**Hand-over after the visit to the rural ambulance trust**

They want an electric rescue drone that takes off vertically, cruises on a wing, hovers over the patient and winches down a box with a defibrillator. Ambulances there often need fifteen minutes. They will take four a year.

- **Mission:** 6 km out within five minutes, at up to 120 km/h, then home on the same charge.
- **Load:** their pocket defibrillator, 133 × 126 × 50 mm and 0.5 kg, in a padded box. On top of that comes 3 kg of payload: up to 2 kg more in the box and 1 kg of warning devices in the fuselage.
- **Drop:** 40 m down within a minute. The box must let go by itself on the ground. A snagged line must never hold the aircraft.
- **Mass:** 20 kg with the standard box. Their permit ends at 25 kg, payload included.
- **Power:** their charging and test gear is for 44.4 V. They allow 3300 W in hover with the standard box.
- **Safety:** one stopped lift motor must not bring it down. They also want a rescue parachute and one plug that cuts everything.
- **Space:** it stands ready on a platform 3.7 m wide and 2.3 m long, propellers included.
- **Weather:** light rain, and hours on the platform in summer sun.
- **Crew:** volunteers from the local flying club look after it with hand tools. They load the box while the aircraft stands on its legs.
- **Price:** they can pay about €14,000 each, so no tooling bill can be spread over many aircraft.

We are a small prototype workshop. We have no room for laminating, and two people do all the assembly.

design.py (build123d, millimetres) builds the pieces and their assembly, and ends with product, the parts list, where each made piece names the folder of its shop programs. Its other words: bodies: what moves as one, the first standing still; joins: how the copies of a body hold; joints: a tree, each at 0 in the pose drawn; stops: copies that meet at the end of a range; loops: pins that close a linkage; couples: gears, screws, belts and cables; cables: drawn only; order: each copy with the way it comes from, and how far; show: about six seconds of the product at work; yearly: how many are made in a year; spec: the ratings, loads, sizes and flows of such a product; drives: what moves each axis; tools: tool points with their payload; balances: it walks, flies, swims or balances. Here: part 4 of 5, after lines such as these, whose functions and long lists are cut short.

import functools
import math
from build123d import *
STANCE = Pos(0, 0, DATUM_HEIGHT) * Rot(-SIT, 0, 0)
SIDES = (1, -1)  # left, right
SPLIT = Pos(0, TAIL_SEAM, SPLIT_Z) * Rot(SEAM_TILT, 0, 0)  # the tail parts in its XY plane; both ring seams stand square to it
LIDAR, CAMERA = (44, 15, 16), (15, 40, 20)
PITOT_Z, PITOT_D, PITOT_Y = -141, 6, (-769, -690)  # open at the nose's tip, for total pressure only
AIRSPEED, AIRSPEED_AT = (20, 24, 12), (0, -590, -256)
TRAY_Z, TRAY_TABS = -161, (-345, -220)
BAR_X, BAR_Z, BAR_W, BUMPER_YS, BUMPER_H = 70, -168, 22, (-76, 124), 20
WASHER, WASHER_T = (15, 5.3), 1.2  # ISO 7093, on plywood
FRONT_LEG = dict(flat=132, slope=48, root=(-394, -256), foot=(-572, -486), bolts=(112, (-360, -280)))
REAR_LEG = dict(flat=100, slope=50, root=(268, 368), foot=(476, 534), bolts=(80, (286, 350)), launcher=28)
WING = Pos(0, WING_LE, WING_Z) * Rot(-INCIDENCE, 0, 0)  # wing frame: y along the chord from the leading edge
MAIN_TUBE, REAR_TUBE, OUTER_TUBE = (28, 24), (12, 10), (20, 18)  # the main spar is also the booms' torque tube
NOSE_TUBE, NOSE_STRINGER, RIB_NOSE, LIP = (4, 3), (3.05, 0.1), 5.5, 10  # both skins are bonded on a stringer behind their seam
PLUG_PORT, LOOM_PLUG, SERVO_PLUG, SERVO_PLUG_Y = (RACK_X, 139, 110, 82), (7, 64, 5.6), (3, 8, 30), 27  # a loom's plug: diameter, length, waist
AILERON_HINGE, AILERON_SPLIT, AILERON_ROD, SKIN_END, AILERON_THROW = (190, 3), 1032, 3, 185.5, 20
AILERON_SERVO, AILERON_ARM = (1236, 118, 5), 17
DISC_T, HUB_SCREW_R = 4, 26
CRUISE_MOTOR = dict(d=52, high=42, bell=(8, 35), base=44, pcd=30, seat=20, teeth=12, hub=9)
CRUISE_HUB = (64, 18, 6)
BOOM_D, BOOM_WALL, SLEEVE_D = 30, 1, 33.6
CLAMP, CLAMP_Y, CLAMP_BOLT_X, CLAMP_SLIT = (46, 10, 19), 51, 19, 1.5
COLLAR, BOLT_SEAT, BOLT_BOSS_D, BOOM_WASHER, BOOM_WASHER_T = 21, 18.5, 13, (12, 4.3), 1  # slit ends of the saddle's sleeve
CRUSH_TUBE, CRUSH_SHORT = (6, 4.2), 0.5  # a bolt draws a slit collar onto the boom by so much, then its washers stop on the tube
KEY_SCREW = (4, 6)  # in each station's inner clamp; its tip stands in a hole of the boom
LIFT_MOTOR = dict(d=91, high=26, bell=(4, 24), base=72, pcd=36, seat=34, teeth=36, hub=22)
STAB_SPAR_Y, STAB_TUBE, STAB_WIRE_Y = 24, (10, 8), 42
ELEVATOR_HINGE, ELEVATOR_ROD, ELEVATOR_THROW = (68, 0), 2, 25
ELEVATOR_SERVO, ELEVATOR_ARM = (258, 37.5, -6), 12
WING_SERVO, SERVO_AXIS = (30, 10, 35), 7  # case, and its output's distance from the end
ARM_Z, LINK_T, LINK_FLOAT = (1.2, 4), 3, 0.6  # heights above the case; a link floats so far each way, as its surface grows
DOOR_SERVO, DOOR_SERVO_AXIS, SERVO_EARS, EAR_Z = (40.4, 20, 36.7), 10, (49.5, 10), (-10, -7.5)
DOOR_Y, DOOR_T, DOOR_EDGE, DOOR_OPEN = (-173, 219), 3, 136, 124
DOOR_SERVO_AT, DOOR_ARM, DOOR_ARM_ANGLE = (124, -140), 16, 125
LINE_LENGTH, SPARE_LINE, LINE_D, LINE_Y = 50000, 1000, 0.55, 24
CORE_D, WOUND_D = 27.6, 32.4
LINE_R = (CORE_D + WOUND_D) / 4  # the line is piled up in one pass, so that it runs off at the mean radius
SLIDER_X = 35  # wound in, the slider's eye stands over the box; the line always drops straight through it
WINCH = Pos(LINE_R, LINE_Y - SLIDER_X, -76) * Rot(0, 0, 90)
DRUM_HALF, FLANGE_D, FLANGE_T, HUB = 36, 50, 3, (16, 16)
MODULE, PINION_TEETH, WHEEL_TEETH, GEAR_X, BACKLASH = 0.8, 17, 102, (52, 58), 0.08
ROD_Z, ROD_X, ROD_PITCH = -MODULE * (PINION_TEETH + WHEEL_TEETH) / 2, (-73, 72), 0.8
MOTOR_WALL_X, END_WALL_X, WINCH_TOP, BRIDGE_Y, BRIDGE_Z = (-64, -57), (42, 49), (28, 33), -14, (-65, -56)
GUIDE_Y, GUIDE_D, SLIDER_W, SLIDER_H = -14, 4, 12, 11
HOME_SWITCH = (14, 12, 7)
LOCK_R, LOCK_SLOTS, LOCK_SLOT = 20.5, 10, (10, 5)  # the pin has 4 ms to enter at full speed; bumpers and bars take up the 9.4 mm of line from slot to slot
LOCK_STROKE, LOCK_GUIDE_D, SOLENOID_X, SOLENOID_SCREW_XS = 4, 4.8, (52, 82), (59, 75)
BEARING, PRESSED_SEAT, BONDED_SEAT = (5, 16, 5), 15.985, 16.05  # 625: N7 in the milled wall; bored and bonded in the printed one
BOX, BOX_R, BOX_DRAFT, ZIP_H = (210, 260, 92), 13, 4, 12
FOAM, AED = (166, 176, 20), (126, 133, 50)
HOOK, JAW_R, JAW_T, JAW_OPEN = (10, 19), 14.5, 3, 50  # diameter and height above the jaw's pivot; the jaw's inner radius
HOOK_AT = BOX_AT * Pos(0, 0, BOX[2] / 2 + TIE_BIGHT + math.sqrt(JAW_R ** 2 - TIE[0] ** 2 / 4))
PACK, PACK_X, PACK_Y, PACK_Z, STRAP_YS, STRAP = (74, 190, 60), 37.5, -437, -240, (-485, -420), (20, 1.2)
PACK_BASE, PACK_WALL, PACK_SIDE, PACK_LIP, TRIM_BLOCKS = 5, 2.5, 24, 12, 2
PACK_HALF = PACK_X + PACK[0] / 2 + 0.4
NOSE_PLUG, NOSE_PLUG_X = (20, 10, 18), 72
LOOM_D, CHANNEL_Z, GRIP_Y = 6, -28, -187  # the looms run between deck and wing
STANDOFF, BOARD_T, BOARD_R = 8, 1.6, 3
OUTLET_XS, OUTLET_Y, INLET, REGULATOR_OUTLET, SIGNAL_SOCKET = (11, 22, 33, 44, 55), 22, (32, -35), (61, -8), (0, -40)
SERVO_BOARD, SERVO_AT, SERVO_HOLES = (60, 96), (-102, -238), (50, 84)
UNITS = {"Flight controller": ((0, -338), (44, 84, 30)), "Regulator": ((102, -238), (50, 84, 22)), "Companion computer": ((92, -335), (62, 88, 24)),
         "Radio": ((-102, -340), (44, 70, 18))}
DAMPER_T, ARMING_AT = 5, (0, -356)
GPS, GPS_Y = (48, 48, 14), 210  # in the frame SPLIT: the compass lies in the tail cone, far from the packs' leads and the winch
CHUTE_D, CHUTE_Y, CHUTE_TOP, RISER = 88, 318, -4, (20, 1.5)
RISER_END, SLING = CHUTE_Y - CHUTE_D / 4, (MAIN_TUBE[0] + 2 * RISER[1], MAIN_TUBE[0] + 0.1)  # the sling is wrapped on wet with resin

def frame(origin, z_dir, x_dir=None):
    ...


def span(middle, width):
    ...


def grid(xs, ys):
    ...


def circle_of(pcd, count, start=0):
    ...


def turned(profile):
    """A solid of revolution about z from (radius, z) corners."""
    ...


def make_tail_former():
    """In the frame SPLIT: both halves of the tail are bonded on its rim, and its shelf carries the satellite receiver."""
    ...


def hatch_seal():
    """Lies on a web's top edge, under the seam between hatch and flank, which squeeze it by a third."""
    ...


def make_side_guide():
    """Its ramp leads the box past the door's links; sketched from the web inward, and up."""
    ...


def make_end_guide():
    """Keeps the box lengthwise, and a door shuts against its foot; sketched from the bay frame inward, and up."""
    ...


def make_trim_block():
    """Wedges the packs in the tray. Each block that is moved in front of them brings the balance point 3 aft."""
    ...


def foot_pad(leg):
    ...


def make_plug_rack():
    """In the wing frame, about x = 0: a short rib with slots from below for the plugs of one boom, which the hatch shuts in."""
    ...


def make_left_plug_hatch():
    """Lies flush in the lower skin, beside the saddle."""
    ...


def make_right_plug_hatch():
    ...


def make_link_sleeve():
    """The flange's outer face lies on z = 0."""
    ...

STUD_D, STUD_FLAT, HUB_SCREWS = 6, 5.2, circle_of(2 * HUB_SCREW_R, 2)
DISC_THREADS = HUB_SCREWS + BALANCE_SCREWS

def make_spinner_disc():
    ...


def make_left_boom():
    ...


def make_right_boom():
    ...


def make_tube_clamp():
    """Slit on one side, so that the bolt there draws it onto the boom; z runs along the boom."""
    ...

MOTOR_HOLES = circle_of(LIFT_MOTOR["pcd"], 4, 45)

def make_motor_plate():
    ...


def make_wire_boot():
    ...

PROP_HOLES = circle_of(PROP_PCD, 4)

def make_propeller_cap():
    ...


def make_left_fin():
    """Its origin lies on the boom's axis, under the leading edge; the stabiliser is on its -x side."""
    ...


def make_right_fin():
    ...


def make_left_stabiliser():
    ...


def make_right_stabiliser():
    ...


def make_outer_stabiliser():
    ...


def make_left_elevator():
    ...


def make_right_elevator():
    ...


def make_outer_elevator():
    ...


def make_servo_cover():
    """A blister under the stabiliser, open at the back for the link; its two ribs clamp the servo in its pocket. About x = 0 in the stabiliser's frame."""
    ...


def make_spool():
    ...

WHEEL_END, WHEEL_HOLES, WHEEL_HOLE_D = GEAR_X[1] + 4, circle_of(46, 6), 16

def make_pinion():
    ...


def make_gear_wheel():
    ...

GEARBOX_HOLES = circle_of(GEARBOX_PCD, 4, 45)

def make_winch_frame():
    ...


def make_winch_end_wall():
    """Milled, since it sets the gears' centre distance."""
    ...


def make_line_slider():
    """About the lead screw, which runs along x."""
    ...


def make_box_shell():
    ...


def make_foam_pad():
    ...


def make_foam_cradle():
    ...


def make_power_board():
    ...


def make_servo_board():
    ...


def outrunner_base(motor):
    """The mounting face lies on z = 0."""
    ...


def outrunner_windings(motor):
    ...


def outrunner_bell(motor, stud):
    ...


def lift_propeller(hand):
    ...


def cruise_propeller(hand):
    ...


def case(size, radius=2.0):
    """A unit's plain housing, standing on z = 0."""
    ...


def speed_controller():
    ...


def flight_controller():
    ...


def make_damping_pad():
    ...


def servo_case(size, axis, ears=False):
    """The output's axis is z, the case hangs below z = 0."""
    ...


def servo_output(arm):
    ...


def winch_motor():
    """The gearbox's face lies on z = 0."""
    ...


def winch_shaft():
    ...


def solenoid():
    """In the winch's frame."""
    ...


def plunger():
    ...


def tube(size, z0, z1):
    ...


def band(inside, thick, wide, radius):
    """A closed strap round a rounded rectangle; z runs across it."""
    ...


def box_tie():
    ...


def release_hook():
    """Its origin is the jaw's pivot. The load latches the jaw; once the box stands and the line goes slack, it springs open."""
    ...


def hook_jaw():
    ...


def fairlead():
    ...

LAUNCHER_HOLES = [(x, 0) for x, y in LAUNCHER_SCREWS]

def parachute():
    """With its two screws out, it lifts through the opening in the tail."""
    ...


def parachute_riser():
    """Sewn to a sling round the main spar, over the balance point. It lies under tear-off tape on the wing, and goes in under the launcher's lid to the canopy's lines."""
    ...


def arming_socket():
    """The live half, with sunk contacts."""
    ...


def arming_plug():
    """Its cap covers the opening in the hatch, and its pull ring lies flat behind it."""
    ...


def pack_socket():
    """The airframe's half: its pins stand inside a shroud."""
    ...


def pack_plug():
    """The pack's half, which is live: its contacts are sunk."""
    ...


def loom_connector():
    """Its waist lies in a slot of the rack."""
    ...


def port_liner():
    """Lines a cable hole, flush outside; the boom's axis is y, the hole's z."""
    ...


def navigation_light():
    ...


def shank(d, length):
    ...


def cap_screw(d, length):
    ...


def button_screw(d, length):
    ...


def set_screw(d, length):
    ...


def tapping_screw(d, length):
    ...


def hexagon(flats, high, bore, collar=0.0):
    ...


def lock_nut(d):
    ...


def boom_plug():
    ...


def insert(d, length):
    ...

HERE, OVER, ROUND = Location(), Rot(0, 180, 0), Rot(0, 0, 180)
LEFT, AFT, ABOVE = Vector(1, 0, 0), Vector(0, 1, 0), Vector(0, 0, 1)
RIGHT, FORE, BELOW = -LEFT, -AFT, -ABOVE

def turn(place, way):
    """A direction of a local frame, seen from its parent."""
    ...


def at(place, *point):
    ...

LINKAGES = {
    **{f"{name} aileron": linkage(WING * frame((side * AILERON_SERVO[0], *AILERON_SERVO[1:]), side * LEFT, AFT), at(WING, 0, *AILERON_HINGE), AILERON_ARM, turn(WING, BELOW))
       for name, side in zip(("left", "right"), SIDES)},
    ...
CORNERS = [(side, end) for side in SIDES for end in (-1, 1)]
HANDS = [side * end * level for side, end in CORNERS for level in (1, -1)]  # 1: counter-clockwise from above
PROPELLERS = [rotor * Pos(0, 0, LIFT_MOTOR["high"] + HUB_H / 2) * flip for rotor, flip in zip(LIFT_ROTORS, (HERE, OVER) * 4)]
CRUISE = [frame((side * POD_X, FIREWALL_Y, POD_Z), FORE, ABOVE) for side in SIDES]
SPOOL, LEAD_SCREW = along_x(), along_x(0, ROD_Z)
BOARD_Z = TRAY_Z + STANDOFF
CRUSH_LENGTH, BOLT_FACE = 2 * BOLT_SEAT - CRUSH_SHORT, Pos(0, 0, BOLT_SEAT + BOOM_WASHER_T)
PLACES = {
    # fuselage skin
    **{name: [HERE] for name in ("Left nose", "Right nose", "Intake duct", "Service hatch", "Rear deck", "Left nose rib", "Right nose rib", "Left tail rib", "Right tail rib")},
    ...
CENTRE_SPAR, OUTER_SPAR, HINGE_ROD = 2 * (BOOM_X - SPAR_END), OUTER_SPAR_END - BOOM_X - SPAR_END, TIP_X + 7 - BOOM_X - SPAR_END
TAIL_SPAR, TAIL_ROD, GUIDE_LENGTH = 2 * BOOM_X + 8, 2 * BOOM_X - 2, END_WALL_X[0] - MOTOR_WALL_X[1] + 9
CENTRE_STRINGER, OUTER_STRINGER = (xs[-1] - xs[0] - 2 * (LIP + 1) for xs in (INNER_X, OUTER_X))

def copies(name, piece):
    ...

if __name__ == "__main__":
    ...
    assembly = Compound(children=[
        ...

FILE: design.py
        *copies("Spinner disc", make_spinner_disc()),  # Spinner disc
        *copies("Left boom", make_left_boom()),  # Left boom
        *copies("Right boom", make_right_boom()),  # Right boom
        *copies("Tube clamp", make_tube_clamp()),  # Tube clamp
        *copies("Motor plate", make_motor_plate()),  # Motor plate
        *copies("Wire boot", make_wire_boot()),  # Wire boot
        *copies("Propeller cap", make_propeller_cap()),  # Propeller cap
        *copies("Left fin", make_left_fin()),  # Left fin
        *copies("Right fin", make_right_fin()),  # Right fin
        *copies("Left stabiliser", make_left_stabiliser()),  # Left stabiliser
        *copies("Right stabiliser", make_right_stabiliser()),  # Right stabiliser
        *copies("Outer stabiliser", make_outer_stabiliser()),  # Outer stabiliser
        *copies("Left elevator", make_left_elevator()),  # Left elevator
        *copies("Right elevator", make_right_elevator()),  # Right elevator
        *copies("Outer elevator", make_outer_elevator()),  # Outer elevator
        *copies("Servo cover", make_servo_cover()),  # Servo cover
        *copies("Spool", make_spool()),  # Spool
        *copies("Pinion", make_pinion()),  # Pinion
        *copies("Gear wheel", make_gear_wheel()),  # Gear wheel
        *copies("Winch frame", make_winch_frame()),  # Winch frame
        *copies("Winch end wall", make_winch_end_wall()),  # Winch end wall
        *copies("Line slider", make_line_slider()),  # Line slider
        *copies("Box shell", make_box_shell()),  # Box shell
        *copies("Foam pad", make_foam_pad()),  # Foam pad
        *copies("Foam cradle", make_foam_cradle()),  # Foam cradle
        *copies("Power board", make_power_board()),  # Power board
        *copies("Servo board", make_servo_board()),  # Servo board
        *copies("Damping pad", make_damping_pad()),  # Damping pad
        *copies("Tail former", make_tail_former()),  # Tail former
        *copies("Side guide", make_side_guide()),  # Side guide
        *copies("End guide", make_end_guide()),  # End guide
        *copies("Trim block", make_trim_block()),  # Trim block
        *copies("Plug rack", make_plug_rack()),  # Plug rack
        *copies("Left plug hatch", make_left_plug_hatch()),  # Left plug hatch
        *copies("Right plug hatch", make_right_plug_hatch()),  # Right plug hatch
        *copies("Link sleeve", make_link_sleeve()),  # Link sleeve
        *copies("Main spar", tube(MAIN_TUBE, *span(0, CENTRE_SPAR))),  # Main spar
        *copies("Rear spar", tube(REAR_TUBE, *span(0, CENTRE_SPAR))),  # Rear spar
        *copies("Outer spar", tube(OUTER_TUBE, 0, OUTER_SPAR)),  # Outer spar
        *copies("Aileron rod", tube((AILERON_ROD, 0), 0, HINGE_ROD)),  # Aileron rod
        *copies("Tail spar", tube(STAB_TUBE, *span(0, TAIL_SPAR))),  # Tail spar
        *copies("Elevator rod", tube((ELEVATOR_ROD, 0), *span(0, TAIL_ROD))),  # Elevator rod
        *copies("Boom plug", boom_plug()),  # Boom plug
        *copies("Front foot pad", foot_pad(FRONT_LEG)),  # Front foot pad
        *copies("Rear foot pad", foot_pad(REAR_LEG)),  # Rear foot pad
        *copies("Bumper", case((BUMPER_H,) * 3)),  # Bumper
        *copies("Lift motor base", outrunner_base(LIFT_MOTOR)),  # Lift motor base
        *copies("Lift motor windings", outrunner_windings(LIFT_MOTOR)),  # Lift motor windings
        *copies("Lift motor bell", outrunner_bell(LIFT_MOTOR, stud=False)),  # Lift motor bell
        *copies("CCW propeller", lift_propeller(1)),  # CCW propeller
        *copies("CW propeller", lift_propeller(-1)),  # CW propeller
        *copies("Cruise motor base", outrunner_base(CRUISE_MOTOR)),  # Cruise motor base
        *copies("Cruise motor windings", outrunner_windings(CRUISE_MOTOR)),  # Cruise motor windings
        *copies("Cruise motor bell", outrunner_bell(CRUISE_MOTOR, stud=True)),  # Cruise motor bell
        *copies("Left cruise propeller", cruise_propeller(-1)),  # Left cruise propeller
        *copies("Right cruise propeller", cruise_propeller(1)),  # Right cruise propeller
        *copies("Speed controller", speed_controller()),  # Speed controller
        *copies("Red light", navigation_light()),  # Red light
        *copies("Green light", navigation_light()),  # Green light
        *copies("Aileron servo", servo_case(WING_SERVO, SERVO_AXIS)),  # Aileron servo
        *copies("Aileron servo arm", servo_output(AILERON_ARM)),  # Aileron servo arm
        *copies("Elevator servo", servo_case(WING_SERVO, SERVO_AXIS)),  # Elevator servo
        *copies("Elevator servo arm", servo_output(ELEVATOR_ARM)),  # Elevator servo arm
        *copies("Door servo", servo_case(DOOR_SERVO, DOOR_SERVO_AXIS, ears=True)),  # Door servo
        *copies("Door servo arm", servo_output(DOOR_ARM)),  # Door servo arm
        *copies("Winch motor", winch_motor()),  # Winch motor
        *copies("Winch shaft", winch_shaft()),  # Winch shaft
        *copies("Lock solenoid", solenoid()),  # Lock solenoid
        *copies("Lock plunger", plunger()),  # Lock plunger
        *copies("Wound line", tube((WOUND_D, CORE_D), -DRUM_HALF, DRUM_HALF)),  # Wound line
        *copies("Bearing outer ring", tube((BEARING[1], 9.2), 0, BEARING[2])),  # Bearing outer ring
        *copies("Bearing inner ring", tube((8.5, BEARING[0]), 0, BEARING[2])),  # Bearing inner ring
        *copies("Lead screw", turned([*shank(5, ROD_X[1] - ROD_X[0]), (0, 0)])),  # Lead screw
        *copies("Guide rod", tube((GUIDE_D, 0), *span(0, GUIDE_LENGTH))),  # Guide rod
        *copies("Fairlead", fairlead()),  # Fairlead
        *copies("Zip", band(BOX[:2], 1.2, ZIP_H, BOX_R + 6)),  # Zip
        *copies("Box tie", box_tie()),  # Box tie
        *copies("Defibrillator", case(AED, 10)),  # Defibrillator
        *copies("Battery pack", case(PACK, 4)),  # Battery pack
        *copies("Battery strap", band((2 * (PACK_HALF + PACK_WALL), PACK[2] + PACK_BASE), STRAP[1], STRAP[0], 0.1)),  # Battery strap
        *copies("Flight controller", flight_controller()),  # Flight controller
        *copies("Regulator", case(UNITS["Regulator"][1])),  # Regulator
        *copies("Companion computer", case(UNITS["Companion computer"][1])),  # Companion computer
        *copies("Radio", case(UNITS["Radio"][1])),  # Radio
        *copies("Airspeed sensor", case(AIRSPEED)),  # Airspeed sensor
        *copies("Satellite receiver", case(GPS, 12)),  # Satellite receiver
        *copies("Rangefinder", case(LIDAR)),  # Rangefinder
        *copies("Camera", case(CAMERA)),  # Camera
        *copies("Pitot tube", tube((PITOT_D, 2), *PITOT_Y)),  # Pitot tube
        *copies("Arming socket", arming_socket()),  # Arming socket
        *copies("Arming plug", arming_plug()),  # Arming plug
        *copies("Pack socket", pack_socket()),  # Pack socket
        *copies("Pack plug", pack_plug()),  # Pack plug
        *copies("Port liner", port_liner()),  # Port liner
        *copies("Boom crush tube", tube(CRUSH_TUBE, *span(0, CRUSH_LENGTH))),  # Boom crush tube
        *copies("Fin crush tube", tube(CRUSH_TUBE, *span(0, CRUSH_LENGTH))),  # Fin crush tube
        *copies("Leg washer", tube(WASHER, 0, WASHER_T)),  # Leg washer
        *copies("Wing washer", tube(WASHER, 0, WASHER_T)),  # Wing washer
        *copies("Parachute", parachute()),  # Parachute
        *copies("Parachute riser", parachute_riser()),  # Parachute riser
        *copies("Spar sling", tube(SLING, *span(0, RISER[0]))),  # Spar sling
        *copies("Launcher screw", button_screw(5, 20)),  # Launcher screw
        *copies("Release hook", release_hook()),  # Release hook
        *copies("Hook jaw", hook_jaw()),  # Hook jaw
        *copies("Home switch", case(HOME_SWITCH, 1)),  # Home switch
        *copies("Nose socket", case(NOSE_PLUG, 1)),  # Nose socket
        *copies("Nose plug", case(NOSE_PLUG, 2)),  # Nose plug
        *copies("Hatch seal", hatch_seal()),  # Hatch seal
        *copies("Centre stringer", tube(NOSE_TUBE, *span(0, CENTRE_STRINGER))),  # Centre stringer
        *copies("Outer stringer", tube(NOSE_TUBE, *span(0, OUTER_STRINGER))),  # Outer stringer
        *copies("Loom connector", loom_connector()),  # Loom connector
        *copies("Servo connector", case(SERVO_PLUG, 0.5)),  # Servo connector
        *copies("Boom washer", tube(BOOM_WASHER, 0, BOOM_WASHER_T)),  # Boom washer
        *copies("Key screw", set_screw(*KEY_SCREW)),  # Key screw
        *copies("Standoff", hexagon(5.5, STANDOFF, 3)),  # Standoff
        *copies("Door pin", turned([(0, 0), (1.2, 0), (1.5, 0.3), (1.5, 11.7), (1.2, 12), (0, 12)])),  # Door pin
        *copies("Hatch screw", button_screw(3, 6)),  # Hatch screw
        *copies("Seam screw", button_screw(3, 6)),  # Seam screw
        *copies("Solenoid screw", button_screw(3, 6)),  # Solenoid screw
        *copies("Standoff screw", button_screw(3, 8)),  # Standoff screw
        *copies("Board screw", button_screw(3, 5)),  # Board screw
        *copies("Hub screw", button_screw(3, 10)),  # Hub screw
        *copies("Balance screw", button_screw(3, 5)),  # Balance screw
        *copies("Propeller screw", button_screw(3, 16)),  # Propeller screw
        *copies("Lift motor screw", button_screw(4, 8)),  # Lift motor screw
        *copies("Cruise motor screw", button_screw(4, 8)),  # Cruise motor screw
        *copies("Hanger screw", button_screw(4, 20)),  # Hanger screw
        *copies("Boom bolt", button_screw(4, 45)),  # Boom bolt
        *copies("Fin bolt", button_screw(4, 45)),  # Fin bolt
        *copies("Leg bolt", button_screw(5, 20)),  # Leg bolt
        *copies("Arm screw", cap_screw(2.5, 8)),  # Arm screw
        *copies("Firewall screw", cap_screw(3, 8)),  # Firewall screw
        *copies("Gearbox screw", cap_screw(3, 12)),  # Gearbox screw
        *copies("Clamp bolt", cap_screw(3, 50)),  # Clamp bolt
        *copies("Wing bolt", cap_screw(5, 55)),  # Wing bolt
        *copies("Spool set screw", set_screw(4, 5)),  # Spool set screw
        *copies("Pinion set screw", set_screw(3, 3)),  # Pinion set screw
        *copies("Horn screw", tapping_screw(2.2, 13)),  # Horn screw
        *copies("Servo hatch screw", tapping_screw(2.2, 9.5)),  # Servo hatch screw
        *copies("Cover screw", tapping_screw(2.2, 9.5)),  # Cover screw
        *copies("Plug hatch screw", tapping_screw(2.2, 9.5)),  # Plug hatch screw
        *copies("Servo screw", tapping_screw(2.9, 16)),  # Servo screw
        *copies("Lug screw", tapping_screw(2.9, 16)),  # Lug screw
        *copies("Bracket screw", tapping_screw(2.9, 16)),  # Bracket screw
        *copies("End wall screw", tapping_screw(2.9, 16)),  # End wall screw
        *copies("Clamp nut", lock_nut(3)),  # Clamp nut
        *copies("Boom nut", lock_nut(4)),  # Boom nut
        *copies("Fin nut", lock_nut(4)),  # Fin nut
        *copies("Leg nut", lock_nut(5)),  # Leg nut
        *copies("Wing nut", lock_nut(5)),  # Wing nut
        *copies("Lead screw nut", lock_nut(5)),  # Lead screw nut
        *copies("Propeller nut", lock_nut(6)),  # Propeller nut
        *copies("Post insert", insert(3, 5)),  # Post insert
        *copies("Seam insert", insert(3, 5)),  # Seam insert
        *copies("Pod insert", insert(3, 5)),  # Pod insert
        *copies("Hanger insert", insert(4, 6)),  # Hanger insert
        *copies("Slider nut", insert(5, 10)),  # Slider nut
    ])


# ================================================================ product
def some(name, *numbers):
    return [f"{name}-{k}" for k in numbers]


def every(*names):
    return [f"{name}-{k + 1}" for name in names for k in range(len(PLACES[name]))]


def share(name, k, count):
    """The kth of count equal shares of a piece's copies, from 1."""
    size = len(PLACES[name]) // count
    return every(name)[(k - 1) * size:k * size]


def point(where):
    return [round(v, 3) for v in at(STANCE, where)]


def heading(way):
    return [round(v, 5) for v in turn(STANCE, Vector(way).normalized())]


def axis_of(place):
    return turn(place, ABOVE)


def female(d, places, z0, z1):
    return [{"male": False, "d": d, "pitch": {2.5: 0.45, 3: 0.5, 4: 0.7, 5: 0.8}[d], "from": [x, y, z0], "to": [x, y, z1]} for x, y in places]


def made(material, finish, *names):
    return {name: {"folder": name.lower().replace(" ", "_"), "material": material, "finish": finish} for name in names}


def handed(*names):
    return [f"{side} {name}" for name in names for side in ("Left", "Right")]


def bought(name, material, finish, grams, **more):
    return {"bought": name, "material": material, "finish": finish, "grams": grams, **more}


ORANGE, CARBON, BLACK, NYLON = "#e8401c paint", "#26272b paint", "black plastic", "#3a3a3c plastic"
ALLOY, ANODISED = "aluminium 6061-T6", "black anodised"
LIFT_UNIT = "brushless outrunner motor 8108, 120 rpm/V, 12S, 35 A, with its two ball bearings"
CRUISE_UNIT = "brushless outrunner motor 4520, 240 rpm/V, 12S, 40 A, with its two ball bearings"
WING_SERVO_UNIT, DOOR_SERVO_UNIT = "10 mm wing servo, metal gears, 7.4 V, 1 N m", "standard servo, metal gears, 7.4 V, 2 N m, 180 deg"
WINCH_UNIT, LOCK_UNIT = "planetary gear motor 36 mm, 24 V, 650 rpm, 0.5 N m, with encoder", "pull solenoid 24 V 4 W, 4 mm stroke, spring return"
HOOK_UNIT = "self-releasing cargo hook 5 kg with swivel and magnet, opens when set down and at 150 N"
NOSE_UNIT = "keyed latching signal plug and socket, 12 poles"
ARMING_UNIT = "latching anti-spark arming loop plug with rain cap and a pull ring that opens its catch, and its socket, 10 mm contacts, 60 V, 200 A, 400 A peak, and a looped pair of 2 mm contacts"
PLUG_UNIT = "keyed latching two-pole battery plug and shrouded socket, 10 mm contacts, 200 A, 400 A peak"
STANDARD = {
    "Hatch screw": "ISO7380 M3x6", "Seam screw": "ISO7380 M3x6", "Solenoid screw": "ISO7380 M3x6", "Standoff screw": "ISO7380 M3x8", "Board screw": "ISO7380 M3x5",
    "Hub screw": "ISO7380 M3x10", "Propeller screw": "ISO7380 M3x16", "Lift motor screw": "ISO7380 M4x8", "Cruise motor screw": "ISO7380 M4x8",
    "Hanger screw": "ISO7380 M4x20", "Boom bolt": "ISO7380 M4x45", "Fin bolt": "ISO7380 M4x45", "Leg bolt": "ISO7380 M5x20", "Arm screw": "ISO4762 M2.5x8",
    "Firewall screw": "ISO4762 M3x8", "Gearbox screw": "ISO4762 M3x12", "Clamp bolt": "ISO4762 M3x50", "Wing bolt": "ISO4762 M5x55",
    "Spool set screw": "ISO4026 M4x5", "Pinion set screw": "ISO4026 M3x3", "Horn screw": "TAPPING 2.2x13", "Servo hatch screw": "TAPPING 2.2x9.5",
    "Cover screw": "TAPPING 2.2x9.5", "Servo screw": "TAPPING 2.9x16", "Lug screw": "TAPPING 2.9x16", "Bracket screw": "TAPPING 2.9x16",
    "End wall screw": "TAPPING 2.9x16", "Clamp nut": "ISO10511 M3", "Boom nut": "ISO10511 M4", "Fin nut": "ISO10511 M4", "Leg nut": "ISO7040 M5",
    "Wing nut": "ISO7040 M5", "Lead screw nut": "ISO7040 M5", "Propeller nut": "ISO7040 M6", "Post insert": "INSERT M3x5", "Seam insert": "INSERT M3x5",
    "Pod insert": "INSERT M3x5", "Hanger insert": "INSERT M4x6", "Slider nut": "INSERT M5x10", "Launcher screw": "ISO7380 M5x20", "Key screw": "ISO4026 M4x6",
    "Plug hatch screw": "TAPPING 2.2x9.5", "Balance screw": "ISO7380 M3x5",
}
PIECES = {
    **made("ABS", ORANGE, *handed("flank"), "Service hatch", "Rear deck", "Upper tail", "Lower tail", "Front belly", "Rear belly", "Box shell"),
    **made("ABS", CARBON, "Upper centre skin", *handed("inner skin", "upper skin", "lower skin")),
    **made("PA12", ORANGE, *handed("nose", "wing seat"), "Servo cover"),
    **made("PA12", CARBON, *handed("saddle", "pod", "servo hatch", "plug hatch", "inner aileron", "outer aileron", "fin", "stabiliser", "elevator"), "Outer stabiliser", "Outer elevator", "Wire boot"),
    **made("PA12", BLACK, "Intake duct"),
    **made("PA12", NYLON, *handed("nose rib", "tail rib", "servo rib"), "Hatch post", "Battery tray", "Door arm", "Door lug", "Servo bracket", "Root rib", "Hinge rib",
           "Winch frame", "Line slider", "Screw boss", "Hanger boss", "Cord grip", "Plug holder", "Plug rack"),
    **made("plywood", "plywood", "Side web", "Nose frame", "Bay frame", "Tail frame", "Front floor", "Rear floor", "Top deck", "Avionics tray", "Flank former", "Bumper bar",
           "Inner rib", "Middle rib", "Outer rib", "Closing web", "Tail former", "Side guide", "End guide"),
    **made("plywood", ORANGE, "Door"),
    **made("aluminium 7075-T6", CARBON, "Front leg", "Rear leg", *handed("boom")),
    **made(ALLOY, ANODISED, "Motor plate", "Firewall", "Spinner disc", "Propeller cap"),
    **made(ALLOY, "red anodised", "Tube clamp"),
    **made(ALLOY, "aluminium", "Aileron link", "Elevator link", "Door link", "Spool", "Winch end wall"),
    **made("brass C360", "brass", "Pinion", "Link sleeve"),
    **made("acetal (POM)", "white plastic", "Gear wheel"),
    **made("foam", "#303030 plastic", "Foam pad", "Foam cradle", "Damping pad", "Trim block"),
    **made("FR4", "green plastic", "Power board", "Servo board"),
    **{name: {"bought": size} for name, size in STANDARD.items()},
    "Bumper": bought("self-adhesive soft foam pad 20 x 20 x 20, 2.5 N at 30% compression", "foam", "black rubber", 0.5),
    "Hatch seal": bought("self-adhesive EPDM foam strip 4 x 6", "foam", "black rubber", 1),
    "Door pin": {"bought": "ISO2338 3x12"},
    "Lead screw": {"bought": f"ROD M5x{ROD_X[1] - ROD_X[0]}"},
    "Bearing outer ring": {"bought": "BEARING 625"},
    "Bearing inner ring": {"bought": "BEARING 625"},
    "Standoff": bought("brass spacer M3 x 8, tapped through", "brass", "brass", 1.41, threads=female(3, [(0, 0)], 0, STANDOFF)),
    "Boom washer": bought("large washer ISO 7093 M4, 12 x 4.3 x 1", "steel", "zinc steel", 0.77),
    **{f"{name} crush tube": bought(f"aluminium spacer sleeve 6 x 4.2 x {CRUSH_LENGTH:g}", "aluminium", "aluminium", 1.4) for name in ("Boom", "Fin")},
    **{f"{name} washer": bought("large washer ISO 7093 M5, 15 x 5.3 x 1.2", "steel", "zinc steel", 1.45) for name in ("Leg", "Wing")},
    "Port liner": bought("rubber edge liner for a 16 mm hole in 1 mm wall", "rubber", "black rubber", 0.2),
    "Main spar": bought(f"carbon fibre tube 28 x 24 x {CENTRE_SPAR}, roll-wrapped with 45 deg plies", "carbon fibre", CARBON, 313),
    "Centre stringer": bought(f"carbon fibre tube 4 x 3 x {CENTRE_STRINGER}", "carbon fibre", CARBON, 10),
    "Outer stringer": bought(f"carbon fibre tube 4 x 3 x {OUTER_STRINGER}", "carbon fibre", CARBON, 6),
    "Rear spar": bought(f"carbon fibre tube 12 x 10 x {CENTRE_SPAR}", "carbon fibre", CARBON, 66),
    "Outer spar": bought(f"carbon fibre tube 20 x 18 x {OUTER_SPAR}", "carbon fibre", CARBON, 71),
    "Tail spar": bought(f"carbon fibre tube 10 x 8 x {TAIL_SPAR}", "carbon fibre", CARBON, 56),
    "Aileron rod": bought(f"carbon fibre rod 3 x {HINGE_ROD}", "carbon fibre", CARBON, 8),
    "Elevator rod": bought(f"carbon fibre rod 2 x {TAIL_ROD}", "carbon fibre", CARBON, 6),
    "Boom plug": bought("tube end plug or cap, plug for tube dia. 30 x 1-2.5", "polyethylene", BLACK, 3.9),
    "Front foot pad": bought("rubber edge channel for 3 mm sheet, 90 long", "rubber", "black rubber", 4),
    "Rear foot pad": bought("rubber edge channel for 3 mm sheet, 62 long", "rubber", "black rubber", 3),
    "Lift motor base": bought(LIFT_UNIT, "aluminium", ANODISED, 45, threads=female(4, MOTOR_HOLES, 0, 7)),
    "Lift motor windings": bought(LIFT_UNIT, "copper", "copper", 125),
    "Lift motor bell": bought(LIFT_UNIT, "aluminium", ANODISED, 100, threads=female(3, PROP_HOLES, LIFT_MOTOR["high"] - 7, LIFT_MOTOR["high"])),
    "CCW propeller": bought("carbon propeller 26 x 8.5, counter-clockwise", "carbon fibre", CARBON, 68),
    "CW propeller": bought("carbon propeller 26 x 8.5, clockwise", "carbon fibre", CARBON, 68),
    "Cruise motor base": bought(CRUISE_UNIT, "aluminium", ANODISED, 45, threads=female(4, circle_of(CRUISE_MOTOR["pcd"], 4, 45), 0, 7)),
    "Cruise motor windings": bought(CRUISE_UNIT, "copper", "copper", 130),
    "Cruise motor bell": bought(CRUISE_UNIT, "aluminium", ANODISED, 105, threads=[{"male": True, "d": STUD_D, "pitch": 1, "from": [0, 0, CRUISE_MOTOR["high"] + DISC_T + 4],
                                                                                   "to": [0, 0, CRUISE_MOTOR["high"] + DISC_T + CRUISE_HUB[2] + 7]}]),
    "Left cruise propeller": bought("carbon propeller 15 x 13, clockwise", "carbon fibre", CARBON, 30),
    "Right cruise propeller": bought("carbon propeller 15 x 13, counter-clockwise", "carbon fibre", CARBON, 30),
    "Speed controller": bought("brushless speed controller 12S 60 A, isolated pulse input, with bullet sockets", "aluminium", ANODISED, 55),
    "Red light": bought("LED navigation light, red, 24 V 1 W", "polycarbonate", "#e01818 plastic", 3),
    "Green light": bought("LED navigation light, green, 24 V 1 W", "polycarbonate", "#18e050 plastic", 3),
    **{f"{name} servo": bought(WING_SERVO_UNIT, "aluminium", ANODISED, 27) for name in ("Aileron", "Elevator")},
    **{f"{name} servo arm": bought(WING_SERVO_UNIT, "aluminium", "aluminium", 2, threads=female(2.5, [(arm, 0)], *ARM_Z))
       for name, arm in (("Aileron", AILERON_ARM), ("Elevator", ELEVATOR_ARM))},
    "Door servo": bought(DOOR_SERVO_UNIT, "PA6", BLACK, 58),
    "Door servo arm": bought(DOOR_SERVO_UNIT, "aluminium", "aluminium", 3, threads=female(2.5, [(DOOR_ARM, 0)], *ARM_Z)),
    "Winch motor": bought(WINCH_UNIT, "steel", "steel", 330, threads=female(3, GEARBOX_HOLES, -7, 0)),
    "Winch shaft": bought(WINCH_UNIT, "steel", "steel", 10),
    "Lock solenoid": bought(LOCK_UNIT, "steel", "zinc steel", 32, threads=female(3, grid(SOLENOID_SCREW_XS, [0]), WINCH_TOP[0] - 4, WINCH_TOP[0])),
    "Lock plunger": bought(LOCK_UNIT, "steel", "steel", 5),
    "Wound line": bought(f"braided polyethylene line {LINE_D} mm, 400 N, {(LINE_LENGTH + SPARE_LINE) // 1000} m", "cord", "#e8e4d8 plastic", 12),
    "Guide rod": bought(f"ground stainless rod 4 x {GUIDE_LENGTH}", "stainless steel", "steel", 11),
    "Fairlead": bought("ceramic line eyelet 8 x 2.5 x 11", "ceramic", "white plastic", 1.8),
    "Release hook": bought(HOOK_UNIT, "stainless steel", "steel", 10),
    "Hook jaw": bought(HOOK_UNIT, "stainless steel", "steel", 3),
    "Home switch": bought("Hall proximity sensor, 5 V", "ABS", BLACK, 2),
    "Loom connector": bought("in-line connector set: two 4 mm bullets, 60 A, and a signal pair, staggered in a sleeve", "PA6", "#d8b020 plastic", 7),
    "Servo connector": bought("keyed three-pole servo plug and socket with catch", "PA6", BLACK, 1),
    "Nose socket": bought(NOSE_UNIT, "PA6", BLACK, 3),
    "Nose plug": bought(NOSE_UNIT, "PA6", BLACK, 3),
    "Zip": bought("coil zip, 12 mm tape, 900 long", "fabric", BLACK, 12),
    "Box tie": bought("releasable cable tie 8 x 650", "PA6", BLACK, 9, flexible=True),
    "Defibrillator": bought("pocket defibrillator 133 x 126 x 50 with pads and cell", "ABS", "#d02020 plastic", 490),
    "Battery pack": bought("lithium polymer pack 6S 22.2 V 14 Ah 25C, with protection board and thermistor", "lithium polymer", "#2a3f8f plastic", 1810),
    "Pack socket": bought(PLUG_UNIT, "PA6", BLACK, 32),
    "Pack plug": bought(PLUG_UNIT, "PA6", BLACK, 32),
    "Battery strap": bought("hook-and-loop strap 20 x 500", "fabric", BLACK, 8, flexible=True),
    "Flight controller": bought("flight controller with triple inertial sensors and barometer, 5.2 V 2 W", "ABS", "#e07818 plastic", 75),
    "Regulator": bought("synchronous step-down regulator 30-60 V to 24 V 5 A, 7.4 V 10 A and 5.2 V 5 A, with fused inlet", "aluminium", "aluminium", 110),
    "Companion computer": bought("companion computer with LTE modem, 5.2 V 8 W", "aluminium", ANODISED, 105),
    "Radio": bought("control and telemetry radio, 5.2 V 3 W", "aluminium", "#30508c paint", 45),
    "Airspeed sensor": bought("differential pressure sensor with a tee on its static side, 5 V", "ABS", BLACK, 5),
    "Satellite receiver": bought("satellite receiver with compass, 5 V", "ABS", BLACK, 35),
    "Rangefinder": bought("laser rangefinder 50 m, 5 V", "ABS", BLACK, 12),
    "Camera": bought("camera module, 5 V", "ABS", BLACK, 12),
    "Pitot tube": bought("plain pitot tube 6 x 79, total pressure only", "aluminium", ANODISED, 6),
    "Arming socket": bought(ARMING_UNIT, "PA6", BLACK, 34),
    "Arming plug": bought(ARMING_UNIT, "PA6", "#d02020 plastic", 42),
    "Parachute": bought("rescue parachute for 25 kg in a spring launcher, with its own trigger cell and a lead for its cut-off", "PA6", ORANGE, 850, threads=female(5, LAUNCHER_HOLES, 0, 12)),
    "Parachute riser": bought("aramid webbing riser 20 x 1.5 with sewn eyes, 15 kN", "fabric", BLACK, 14, flexible=True),
    "Spar sling": bought("aramid webbing sling 20 x 1.5, 15 kN", "fabric", BLACK, 3, flexible=True),
}
PIECES["Spinner disc"]["threads"] = female(3, DISC_THREADS, 0, DISC_T)
PIECES["Gear wheel"]["threads"] = female(5, [(0, 0)], END_WALL_X[1], WHEEL_END)
PIECES["Tube clamp"]["threads"] = [{"male": False, "d": KEY_SCREW[0], "pitch": 0.7, "from": [0, CLAMP[2], 0], "to": [0, BOOM_D / 2, 0]}]

# ---------------------------------------------------------------- bodies, joints and drives
BODIES, JOINTS, LOOPS, DRIVES = {"airframe": []}, [], [], []


def hinge(name, members, place, on="airframe", **more):
    """A body that turns about the z axis of place, and its joint, both of one name."""
    BODIES[name] = members
    JOINTS.append({"name": name, "type": "hinge", "on": on, "moves": name, "at": point(place.position), "axis": heading(axis_of(place)), **more})


def drive(joint, fixed, moving, rated, peak, speed):
    DRIVES.append({"joint": joint, "by": [fixed, moving], "rated": rated, "peak": peak, "speed": speed})


ROTORS = [f"{level} {end} {side} rotor" for side in ("left", "right") for end in ("front", "rear") for level in ("upper", "lower")]
PROPELLER_NAMES = [f"{'CCW' if hand > 0 else 'CW'} propeller-{HANDS[:k + 1].count(hand)}" for k, hand in enumerate(HANDS)]
for k, name in enumerate(ROTORS, 1):
    hinge(name, [f"Lift motor bell-{k}", PROPELLER_NAMES[k - 1], f"Propeller cap-{k}", *share("Propeller screw", k, 8)], PROPELLERS[k - 1] * (HERE if HANDS[k - 1] > 0 else OVER))
    drive(name, f"Lift motor base-{k}", f"Lift motor bell-{k}", 1.5, 2.6, 4000 * 6)

WINGS = list(enumerate(zip(("Left", "Right"), SIDES), 1))
for k, (name, side) in WINGS:
    rotor = f"{name.lower()} cruise rotor"
    hinge(rotor, [f"Cruise motor bell-{k}", f"Spinner disc-{k}", f"{name} cruise propeller-1", f"Propeller nut-{k}", *share("Hub screw", k, 2), *share("Balance screw", k, 2)],
          CRUISE[k - 1] * (OVER if side > 0 else HERE))
    drive(rotor, f"Cruise motor base-{k}", f"Cruise motor bell-{k}", 1.3, 1.55, 8000 * 6)

# each surface follows its servo through a parallelogram: pieces, range, rated and peak torque, speed
SURFACES = {
    "Aileron": (lambda k, name: [f"{name} inner aileron-1", f"{name} outer aileron-1"], [-AILERON_THROW, AILERON_THROW], 0.6, 1, 400),
    "Elevator": (lambda k, name: [f"{name} elevator-1", f"Outer elevator-{k}"], [-ELEVATOR_THROW, ELEVATOR_THROW], 0.6, 1, 400),
    "Door": (lambda k, name: [f"Door-{k}", *share("Door arm", k, 2)], [0, DOOR_OPEN], 1.2, 2, 120),
}
for n, (surface, bars) in enumerate(LINKAGES.items(), 1):
    name, kind = surface.title().split()
    k, (members, travel, *rating) = 2 - n % 2, SURFACES[kind]
    hinge(f"{surface} servo", [f"{kind} servo arm-{k}", f"Arm screw-{n}", f"Link sleeve-{n}"], bars["servo"] * OVER, range=travel)
    hinge(surface, [*members(k, name), f"Horn screw-{n}", f"Link sleeve-{n + 6}"], bars["hinge"] * OVER, range=travel)
    hinge(f"{surface} link", [f"{kind} link-{k}"], bars["link"], on=f"{surface} servo", range=travel)
    LOOPS.append({"between": [f"{surface} link", surface], "at": point(bars["horn_screw"].position), "axis": heading(axis_of(bars["servo"]))})
    drive(f"{surface} servo", f"{kind} servo-{k}", f"{kind} servo arm-{k}", *rating)

PAY_OUT, GEAR_RATIO = math.radians(LINE_R), PINION_TEETH / WHEEL_TEETH  # mm of line for each degree of the spool
SPOOL_TURN = round((LINE_LENGTH + SPARE_LINE) / PAY_OUT)
# The motor lifts the box off the lock before the solenoid pulls, and runs slowly over the top 3 m. The hook lets go on the ground and is wound back to the home switch.
# The line's end is not tied: paid right out, a snagged line strips off and frees the aircraft.
RELEASED = {"left door servo": DOOR_OPEN, "right door servo": DOOR_OPEN, "spool lock": LOCK_STROKE}
FAIRLEAD = at(WINCH, SLIDER_X, LINE_R, ROD_Z - SLIDER_H / 2)
hinge("spool", every("Winch shaft", "Spool", "Wound line", "Pinion", "Spool set screw", "Pinion set screw") + ["Bearing inner ring-1"], SPOOL * OVER,
      range=[0, SPOOL_TURN], after=RELEASED)
hinge("lead screw", every("Lead screw", "Gear wheel", "Lead screw nut") + some("Bearing inner ring", 2, 3), LEAD_SCREW * OVER)
BODIES.update({"slider": every("Line slider", "Slider nut", "Fairlead"), "plunger": ["Lock plunger-1"],
               "box": every("Box shell", "Zip", "Box tie", "Foam pad", "Foam cradle", "Defibrillator", "Release hook")})
hinge("hook jaw", ["Hook jaw-1"], HOOK_AT * frame((0, 0, 0), RIGHT), on="box", range=[0, JAW_OPEN], holds_by=["Hook jaw-1", "Release hook-1"])

JOINTS += [
    {"name": "level wind", "type": "slide", "on": "airframe", "moves": "slider", "at": point(PLACES["Line slider"][0].position), "axis": heading(FORE),
     "range": [0, round(SPOOL_TURN * GEAR_RATIO * ROD_PITCH / 360, 1)]},
    {"name": "spool lock", "type": "slide", "on": "airframe", "moves": "plunger", "at": point(at(WINCH, SOLENOID_X[0], 0, LOCK_R)), "axis": heading(AFT), "range": [0, LOCK_STROKE]},
    {"name": "line", "type": "cord", "on": "slider", "moves": "box", "at": point(FAIRLEAD), "axis": [0, 0, -1], "range": [0, LINE_LENGTH + SPARE_LINE], "after": RELEASED},
]
# The door servos are sent 2 degrees past shut, which takes up the links' play against these stops.
STOPS = [{"joint": f"{name.lower()} door servo", "at": 0, "between": [f"Door-{k}", f"End guide-{k}"]} for k, (name, side) in WINGS]
COUPLES = [
    {"follows": "lead screw", "drive": "spool", "ratio": -GEAR_RATIO, "between": ["Gear wheel-1", "Pinion-1"]},
    {"follows": "level wind", "drive": "lead screw", "ratio": -ROD_PITCH / 360, "between": ["Slider nut-1", "Lead screw-1"]},
    {"follows": "line", "drive": "spool", "ratio": PAY_OUT, "drum": "Wound line-1"},
]
drive("spool", "Winch motor-1", "Winch shaft-1", 0.5, 0.7, 650 * 6)  # the peak is the bridge's current limit
drive("spool lock", "Lock solenoid-1", "Lock plunger-1", 4, 8, 100)


# ---------------------------------------------------------------- joins
def joined(kind, first, *others):
    return [[first, other, kind] for other in others]


def paired(kind, firsts, seconds):
    return [[a, b, kind] for a, b in zip(firsts, seconds, strict=True)]


def doubled(names, times=2):
    return [name for name in names for _ in range(times)]


CROSS_PIECES = every("Nose frame", "Bay frame", "Tail frame", "Top deck", "Avionics tray")
CENTRE_RIBS = every("Root rib", "Inner rib", "Middle rib", "Plug rack")
# Screws and set screws that have no lock nut take thread-locker.
JOINS = [
    *joined("glue", "Front floor-1", "Nose frame-1", "Bay frame-1", "Front belly-1", "Battery tray-1"),
    *joined("glue", "Rear floor-1", "Bay frame-2", "Tail frame-1", "Rear belly-1"),
    *joined("glue", "Top deck-1", *every("Hatch post", "Hanger boss", "Cord grip", *handed("wing seat"), "Arming socket")),
    *joined("glue", "Plug holder-1", *every("Nose frame", "Pack socket", "Nose socket")),
    *joined("glue", "Avionics tray-1", *every("Damping pad", "Regulator", "Companion computer", "Radio")),
    *joined("glue", "Damping pad-1", "Flight controller-1"),
    *paired("glue", doubled(every("Bumper bar")), every("Bumper")),
    *[join for k in (1, 2) for join in joined("glue", f"Bay frame-{k}", *every("Bumper bar"), *share("End guide", k, 2))],
    *joined("glue", "Tail former-1", *every("Upper tail", "Lower tail", "Satellite receiver")),
    *joined("glue", "Centre stringer-1", *every("Upper centre skin", *handed("inner skin"))),
    *joined("glue", "Spar sling-1", "Main spar-1"),
    *joined("sew", "Parachute riser-1", "Spar sling-1"),
    *paired("rests", every("Trim block"), doubled(["Battery tray-1"])),
    *paired("press", every(*handed("boom")) * 2, every("Boom plug")),
    *joined("glue", "Left nose-1", *every("Right nose", "Intake duct", "Pitot tube", "Rangefinder", "Camera", "Airspeed sensor")),
    *paired("glue", every("Upper tail", *handed("upper skin")), every("Lower tail", *handed("lower skin"))),
    *joined("glue", "Front leg-1", *every("Front foot pad")),
    *joined("glue", "Rear leg-1", *every("Rear foot pad")),
    *paired("press", every("Hatch post"), every("Post insert")),
    *paired("press", doubled(every(*handed("nose rib", "tail rib"))), every("Seam insert")),
    *paired("press", doubled(every(*handed("pod")), 4), every("Pod insert")),
    *paired("glue", every("Door lug"), every("Door pin")),
    *paired("glue", doubled(every("Door")), every("Door arm")),
    *[join for piece in every("Main spar", "Rear spar", "Upper centre skin") for join in joined("glue", piece, *CENTRE_RIBS, *every(*handed("saddle")))],
    *paired("glue", every("Motor plate", *handed("pod")), every("Speed controller")),
    *paired("clamp", doubled(every(*handed("boom")), 4), every("Tube clamp")),
    *paired("glue", every(*handed("pod")), every("Red light", "Green light")),
    *joined("glue", "Tail spar-1", *every(*handed("fin", "stabiliser"), "Outer stabiliser")),
    *joined("glue", "Elevator rod-1", *every(*handed("fin"))),
    *paired("press", every("Hanger boss"), every("Hanger insert")),
    *joined("press", "Winch end wall-1", *some("Bearing outer ring", 1, 3)),
    *joined("glue", "Winch frame-1", "Bearing outer ring-2", "Home switch-1", "Guide rod-1"),
    *joined("glue", "Line slider-1", "Fairlead-1"),
    *joined("press", "Line slider-1", "Slider nut-1"),
    *joined("linked", "Spool-1", "Wound line-1"),
    *joined("sew", "Zip-1", *every("Box shell")),
    *joined("tie", "Box tie-1", "Box shell-2"),
    *paired("glue", every("Box shell"), every("Foam pad")),
    *joined("glue", "Foam pad-2", "Foam cradle-1"),
    *[join for strap in every("Battery strap") for join in joined("tie", strap, *every("Battery pack", "Battery tray"))],
]
for k, (name, side) in WINGS:
    ribs = [f"Outer rib-{k}", f"Hinge rib-{k}", f"{name} servo rib-1", f"{name} saddle-1", f"{name} pod-1"]
    seam_ribs = [f"Flank former-{k}", f"{name} nose rib-1", f"{name} tail rib-1"]
    JOINS += [
        *joined("glue", f"Side web-{k}", *CROSS_PIECES, "Front floor-1", *seam_ribs, *share("Screw boss", k, 2), *some("Side guide", k, k + 2), f"Hatch seal-{k}"),
        *joined("glue", f"{name} fin-1", f"Outer stabiliser-{k}"),
        *joined("glue", f"{name} flank-1", *seam_ribs),
        *joined("glue", f"{name} inner skin-1", *CENTRE_RIBS[k - 1::2], f"{name} saddle-1", "Upper centre skin-1"),
        *joined("glue", f"Outer spar-{k}", *ribs),
        *joined("glue", f"{name} upper skin-1", *ribs, f"Closing web-{k}", f"Outer stringer-{k}"),
        *joined("glue", f"{name} lower skin-1", *ribs, f"Closing web-{k}", f"Outer stringer-{k}"),
        *joined("glue", f"Aileron rod-{k}", *ribs[3:]),
        *joined("glue", f"{name} servo rib-1", f"Aileron servo-{k}"),
        *joined("glue", f"{name} inner aileron-1", f"{name} outer aileron-1"),
        *joined("glue", f"{name} elevator-1", f"Outer elevator-{k}"),
        *joined("glue", f"{name} stabiliser-1", f"Elevator servo-{k}", f"Outer stabiliser-{k}"),
        *joined("glue", f"{name} boom-1", f"Wire boot-{k}", *share("Port liner", k, 2)),
    ]


# ---------------------------------------------------------------- order of assembly
def put(names, way=None, travel=40):
    step = {"put": [names] if isinstance(names, str) else names}
    return step if way is None else {**step, "from": heading(way), "travel": travel}


def fit(names, travel=20):
    """Screws, nuts and inserts, each along its own axis; those that point one way go in together."""
    ways = {}
    for copy in names:
        name, k = copy.rsplit("-", 1)
        ways.setdefault(tuple(heading(axis_of(PLACES[name][int(k) - 1]))), []).append(copy)
    return [{"put": group, "from": list(way), "travel": travel} for way, group in ways.items()]


def led(names, *moves):
    """Pieces that come in by several straight moves, given from their place outward."""
    return {"put": names, "path": [[round(v, 3) for v in turn(STANCE, move)] for move in moves]}


def built(name, steps, way, travel):
    """A group that is built aside, and then put in."""
    return [{"group": name, "steps": steps}, put("@" + name, way, travel)]


def laid(copy, how):
    return {"put": [copy], "in_place": how}


def bearing(k):
    return [f"Bearing outer ring-{k}", f"Bearing inner ring-{k}"]


def motor(kind, k):
    return [f"{kind} motor {part}-{k}" for part in ("base", "windings", "bell")]


def servo(kind, k):
    return [f"{kind} servo-{k}", f"{kind} servo arm-{k}"]


def link_up(kind, k, n):
    return [put(f"{kind} link-{k}", BELOW, 20), *fit(some("Link sleeve", n, n + 6), 6), *fit([f"Arm screw-{n}", f"Horn screw-{n}"], 15)]


def winch_steps():
    return [
        put("Winch frame-1"), put("Home switch-1", BELOW), put(bearing(2), FORE, 10),
        put(every("Winch motor", "Winch shaft"), FORE), *fit(every("Gearbox screw")),
        *built("full spool", [put("Spool-1"), laid("Wound line-1", "wound")], AFT, 160), *fit(every("Spool set screw"), 8),
        *built("level wind", [put("Line slider-1"), *fit(["Slider nut-1", "Fairlead-1"]), put(every("Lead screw", "Guide rod"), AFT, 130)], AFT, 160),
        *built("end wall", [put("Winch end wall-1"), put(bearing(1), AFT, 10), put(bearing(3), AFT, 10)], AFT, 60), *fit(every("End wall screw")),
        put("Gear wheel-1", AFT), *fit(every("Lead screw nut")), put("Pinion-1", AFT), *fit(every("Pinion set screw"), 6),
        put(every("Lock solenoid", "Lock plunger"), AFT, 60), *fit(every("Solenoid screw")),
    ]


def tray_steps():
    return [
        put("Avionics tray-1"), put(every("Standoff"), ABOVE), *fit(every("Standoff screw")), put(every("Power board", "Servo board"), ABOVE), *fit(every("Board screw")),
        put(every("Damping pad", "Regulator", "Companion computer", "Radio"), ABOVE), put("Flight controller-1", ABOVE),
    ]


def web_steps(k, name, side):
    return [
        put(f"Side web-{k}"), put(share("Screw boss", k, 2), side * LEFT),
        *built(f"{name} door drive", [put(f"Servo bracket-{k}"), put(servo("Door", k), side * AFT, 50), *fit(share("Servo screw", k, 2))], side * RIGHT, 40),
        *fit(share("Bracket screw", k, 2)), put([f"Flank former-{k}", f"{name} nose rib-1", f"{name} tail rib-1"], side * LEFT),
        *fit(share("Seam insert", k, 4) + share("Seam insert", k + 2, 4)), put(some("Side guide", k, k + 2), side * RIGHT), put(f"Hatch seal-{k}", ABOVE),
    ]


def wing_steps():
    """Ribs and saddles are bonded on a flat board, with the lower skins as their gauge. The looms are laid in before the skins close."""
    up, aft = turn(WING, ABOVE), turn(WING, AFT)
    steps = [put("Root rib-1"), put(every("Main spar", "Rear spar"), RIGHT, 800), put("Root rib-2", RIGHT, 600)]
    for k, (name, side) in WINGS:
        out = side * LEFT
        steps += [
            put([f"Inner rib-{k}", f"Middle rib-{k}", f"Plug rack-{k}"], out, 400), put(f"{name} saddle-1", out, 100),
            put(f"Outer spar-{k}", out, 120), put([f"Outer rib-{k}", f"Hinge rib-{k}"], out, 650),
            put(f"{name} servo rib-1", out, 300), put(f"Closing web-{k}", aft),
            *built(f"{name} aileron", [put(f"{name} inner aileron-1"), put(f"{name} outer aileron-1", out)], aft, 60), put(f"Aileron rod-{k}", out, 800),
            put(f"{name} pod-1", out, 80), put(f"{name} upper skin-1", up), put(f"Outer stringer-{k}", -up), put(f"{name} lower skin-1", -up),
            put(servo("Aileron", k), -up), put(f"{name} servo hatch-1", -up), *fit(share("Servo hatch screw", k, 2)), *link_up("Aileron", k, k),
            *fit(share("Pod insert", k, 2), 60), put(f"Speed controller-{8 + k}", FORE, 140), *fit([("Red light-1", "Green light-1")[k - 1]]),
            *built(f"{name} cruise drive", [put(f"Firewall-{k}"), put(motor("Cruise", k), FORE), *fit(share("Cruise motor screw", k, 2))], FORE, 70),
            *fit(share("Firewall screw", k, 2), 60),
        ]
    return [*steps, put("Left inner skin-1", -up), put("Right inner skin-1", -up), put("Centre stringer-1", up), laid("Spar sling-1", "wound"), put("Upper centre skin-1", up)]


def station_steps(n):
    def half(k, way):
        return built(f"lift drive {k}", [put(f"Motor plate-{k}"), put(motor("Lift", k), way), *fit(share("Lift motor screw", k, 8)), put(f"Speed controller-{k}", -way, 50)], way, 70)

    return [put(share("Tube clamp", n, 4), CORNERS[n - 1][1] * AFT, 700), *fit([f"Key screw-{n}"]), *half(2 * n - 1, ABOVE), *half(2 * n, BELOW),
            *fit(share("Clamp bolt", n, 4), 60), *fit(share("Clamp nut", n, 4))]


def tail_steps():
    steps = [put("Tail spar-1")]
    for k, (name, side) in WINGS:
        steps += [put(f"{name} stabiliser-1", side * LEFT, 700), put(f"Outer stabiliser-{k}", side * LEFT, 400), put(servo("Elevator", k), BELOW),
                  *built(f"{name} elevator", [put(f"{name} elevator-1"), put(f"Outer elevator-{k}", side * LEFT)], AFT, 40)]
    steps.append(put("Elevator rod-1", LEFT, 1300))
    for k, (name, side) in WINGS:
        steps += [*link_up("Elevator", k, k + 2), put(f"Servo cover-{k}", BELOW), *fit(share("Cover screw", k, 2)), put(f"{name} fin-1", side * LEFT)]
    return steps


def box_steps():
    return [put("Box shell-2"), put("Foam pad-2", ABOVE, 60), put("Foam cradle-1", ABOVE), put("Defibrillator-1", ABOVE),
            *built("lid", [put("Box shell-1"), put("Foam pad-1", BELOW, 60)], ABOVE, 60),
            laid("Zip-1", "wound"),  # its tapes are sewn to the rims, and it is zipped shut
            put(every("Release hook", "Hook jaw"), ABOVE), laid("Box tie-1", "tied")]


def door_steps(k, side):
    """Hinges and link go into the empty bay."""
    return [put(share("Door arm", k, 2), BELOW), *fit(share("Door pin", k, 2), 14), led([f"Door link-{k}"], side * AFT * 8, side * RIGHT * 20, BELOW * 200),
            *fit(some("Link sleeve", k + 4, k + 10), 6), *fit([f"Arm screw-{k + 4}", f"Horn screw-{k + 4}"], 15)]


def boom_steps(k, name, side):
    """A boom is wired on the bench and slides in with its plugs tucked inside; they are drawn out of its ports and joined through the hatch."""
    plugs = share("Loom connector", k, 2)
    return [*built(f"{name} lined boom", [put(f"{name} boom-1"), *fit(share("Port liner", k, 2), 6)], AFT, 850),
            put([*plugs[::2], f"Servo connector-{k}"], BELOW), put(plugs[1::2], BELOW), put(f"{name} plug hatch-1", turn(WING, BELOW)), *fit(share("Plug hatch screw", k, 2))]


def cross_bolts(name, washers):
    return [*fit(every(f"{name} crush tube"), 45), *fit(washers), *fit(every(f"{name} bolt"), 50), *fit(every(f"{name} nut"))]


ORDER = [
    {"group": "right web", "steps": web_steps(2, "Right", -1)}, put("@right web"),
    put(every("Nose frame", "Tail frame"), LEFT, 20),
    *built("bay", [put("Bay frame-1"), put(every("Bumper bar"), AFT, 10), put("Bay frame-2", AFT, 10)], LEFT, 20),
    put(share("End guide", 1, 2), AFT, 10), put(share("End guide", 2, 2), FORE, 10),
    *built("tray", tray_steps(), LEFT, 20),
    {"group": "deck", "steps": [put("Top deck-1"), put(every("Hatch post", "Hanger boss", "Cord grip", *handed("wing seat")), ABOVE),
                                *fit(every("Post insert", "Hanger insert")),
                                put("Arming socket-1", ABOVE), *built("winch", winch_steps(), BELOW, 40), *fit(every("Hanger screw"), 25)]},
    led(["@deck"], LEFT * 20, ABOVE * 200), put(every("Bumper"), BELOW, 140),
    *built("left web", web_steps(1, "Left", 1), LEFT, 60),
    put(every("Front floor", "Rear floor"), BELOW), put(every("Front belly", "Rear belly"), BELOW),
    put("Lower tail-1", turn(SPLIT, AFT) + turn(SPLIT, BELOW) / 4, 200), put("Tail former-1", turn(SPLIT, ABOVE)), put("Satellite receiver-1", turn(SPLIT, ABOVE)),
    *built("front gear", [put("Front leg-1"), *[put(f"Front foot pad-{k}", turn(PLACES["Front foot pad"][k - 1], LEFT)) for k in (1, 2)]], BELOW, 40),
    *built("rear gear", [put("Rear leg-1"), *[put(f"Rear foot pad-{k}", turn(PLACES["Rear foot pad"][k - 1], LEFT)) for k in (1, 2)]], BELOW, 40),
    *fit(every("Leg bolt"), 30),
    *[led(share(name, k, len(PLACES[name]) // 2), ABOVE * 40, side * RIGHT * 70, FORE * 200) for name in ("Leg washer", "Leg nut") for k, (_, side) in WINGS],
    *fit(every("Leg washer")[4:], 260), *fit(every("Leg nut")[4:], 260),
    *built("wing", wing_steps(), ABOVE, 60), *fit(every("Wing bolt"), 80), *fit(every("Wing washer")), *fit(every("Wing nut")),
    put(every("Door lug"), BELOW), *[led(share("Lug screw", k, 2), side * RIGHT * 60, BELOW * 60) for k, (name, side) in WINGS],
    *[step for k, (name, side) in WINGS for step in door_steps(k, side)],
    *built("box", box_steps(), BELOW, 150),  # in service it goes in through the open doors
    put(every("Door"), BELOW),  # bonded to their arms in place, which sets their gaps
    put("Left flank-1", LEFT, 80), put("Right flank-1", RIGHT, 80), put("Upper tail-1", turn(SPLIT, ABOVE), 140), *fit(every("Seam screw")[4:]),
    put("Parachute-1", ABOVE, 300), *fit(every("Launcher screw"), 30),
    put("Battery tray-1", FORE, 120), put("Plug holder-1", FORE), put(every("Pack socket", "Nose socket"), FORE),
    *[led([copy], ABOVE * (PACK_LIP + 1), FORE * 260) for copy in every("Trim block")[::-1] + every("Battery pack")],  # the packs are changed with the nose off
    *[laid(strap, "threaded") for strap in every("Battery strap")], put(every("Pack plug", "Nose plug"), FORE),
    *built("nose", [put("Left nose-1"), put("Right nose-1", RIGHT), put(every("Rangefinder", "Camera", "Airspeed sensor"), ABOVE, 30),
                    put(every("Intake duct", "Pitot tube"), FORE, 120)], turn(SPLIT, FORE), 160),
    *fit(every("Seam screw")[:4]),
    put(every("Service hatch", "Rear deck"), ABOVE), *fit(every("Hatch screw")), laid("Parachute riser-1", "threaded"),
    *[step for k, (name, side) in WINGS for step in boom_steps(k, name, side)],
    *cross_bolts("Boom", every("Boom washer")[:8]), put(every("Wire boot"), FORE, 200),
    *[step for n in range(1, 5) for step in station_steps(n)],
    *built("tail", tail_steps(), AFT, 150), put(some("Servo connector", 3, 4), AFT, 80),  # the elevators' leads are joined through the booms' open ends
    *cross_bolts("Fin", every("Boom washer")[8:]), *fit(every("Boom plug")),
    put(every("Spinner disc"), FORE), put(every(*handed("cruise propeller")), FORE), *fit(every("Hub screw", "Balance screw", "Propeller nut")),
    put(PROPELLER_NAMES[::2], ABOVE), put(PROPELLER_NAMES[1::2], BELOW), *fit(every("Propeller cap")), *fit(every("Propeller screw")),
    put("Arming plug-1", ABOVE, 60),
]


# ---------------------------------------------------------------- wiring
# Rails
#   44.4 V, 75 A in hover, 345 A for seconds with all ten motors at their peak (the packs give 350 A): two like 6S packs, each on its own plug, in series through
#       the arming plug (the stop: pulled, nothing has power), 6 AWG to the power board, where each controller has a 40 A fuse and the regulator one of 10 A
#   24 V 5 A: regulator, through the servo board, to the winch motor (DRV8874 bridge, 3.6 A limit), the lock solenoid (DRV8871, 0.2 A) and the two lights;
#       what the winch gives back while it lowers goes through the regulator into the packs, and a suppressor diode takes the spikes
#   7.4 V 10 A: regulator, through the servo board, to four wing and tail servos (1.3 A stall each) and two door servos (2.3 A stall each)
#   5.2 V 5 A: regulator to the flight controller, which feeds radio, satellite receiver, airspeed sensor and rangefinder, and to the companion computer with its camera
# Drives
#   8 lift and 2 cruise motors (33 and 38 A peak): three leads each from a 60 A controller; one sleeved loom (2 x 14 AWG ETFE, twisted, and its own pulse pair)
#       from an XT60 of the power board to the controller's bullet sockets; the booms' looms part at the plug racks, the elevators' leads there and at the fins
#   servos: pulse from the flight controller through the servo board; winch encoder and home switch: back the same way; the radio's kill switch stops all pulses
#   sockets, all JST and one to each kind of lead: servos PH 3, encoder PH 4, controllers' pulses PH 2, home switch XH 3, lights XH 2, lock XA 2, winch VH 2
#   parachute: own trigger cell, looped through the arming plug, which cuts it too; one lead to the flight controller, which stops the motors before it fires
LEAD_D, CORE_LEAD_D, PHASE_D, PACK_LEAD_D = 2.4, 1.2, 2.2, 8
RED, DARK, GREY = "#c02020 plastic", "black rubber", "#909090 plastic"
BOARD_TOP = BOARD_Z + BOARD_T


def cable(d, finish, *corners, place=HERE):
    """Straight runs between the corners, which are rounded to three and a half diameters."""
    points = [at(place, corner) for corner in corners]
    ways = [(b - a).normalized() for a, b in zip(points, points[1:])]
    cuts = [0, *(3.5 * d * math.tan(math.radians(u.get_angle(v)) / 2) for u, v in zip(ways, ways[1:])), 0]
    room = [min(1, (b - a).length / (p + q + 1e-9)) for a, b, p, q in zip(points, points[1:], cuts, cuts[1:])]
    cuts = [cut * min(room[max(k - 1, 0):k + 1]) for k, cut in enumerate(cuts)]
    through = []
    for k, way in enumerate(ways):
        for where in (points[k] + way * cuts[k], points[k + 1] - way * cuts[k + 1]):
            if not through or (where - through[-1][0]).length > 1:
                through.append((where, way))
    return {"d": d, "finish": finish, "through": [["airframe", point(where), heading(way)] for where, way in through]}


def servo_lead(*corners):
    """Three cores side by side: earth, supply and pulse."""
    return [cable(CORE_LEAD_D, finish, *[Vector(corner) + Vector(1, -1, 1) * (0.7 * k * CORE_LEAD_D) for corner in corners]) for k, finish in ((-1, DARK), (0, RED), (1, GREY))]


def up_from(where, z):
    return [tuple(where), (*tuple(where)[:2], z)]


def hop(d, finish, start, end, z, *by):
    """Up from one socket, across at height z, and down into another."""
    return cable(d, finish, *up_from(start, z), *[(x, y, z) for x, y in by], *up_from(end, z)[::-1])


def on_unit(name, x, y):
    (x0, y0), size = UNITS[name]
    return x0 + x, y0 + y, TRAY_Z + (DAMPER_T + size[2] / 2 if name == "Flight controller" else size[2])


def on_board(origin, place):
    return origin[0] + place[0], origin[1] + place[1], BOARD_TOP


def into_wing(start, side, lane, z, by=CHANNEL_Z):
    """From a socket up through the deck, aft along the channel, and up through the wing's port."""
    x = start[0] if start[0] > -OUTLET_XS[-1] - 1 else start[0] + 18 - (start[1] - SERVO_AT[1] - 22) * 0.3
    return [*up_from(start, by), *[(x, start[1] + 40, by)] * (x != start[0]), (x, lane - 22, by), (x + side * 16, lane, z)]
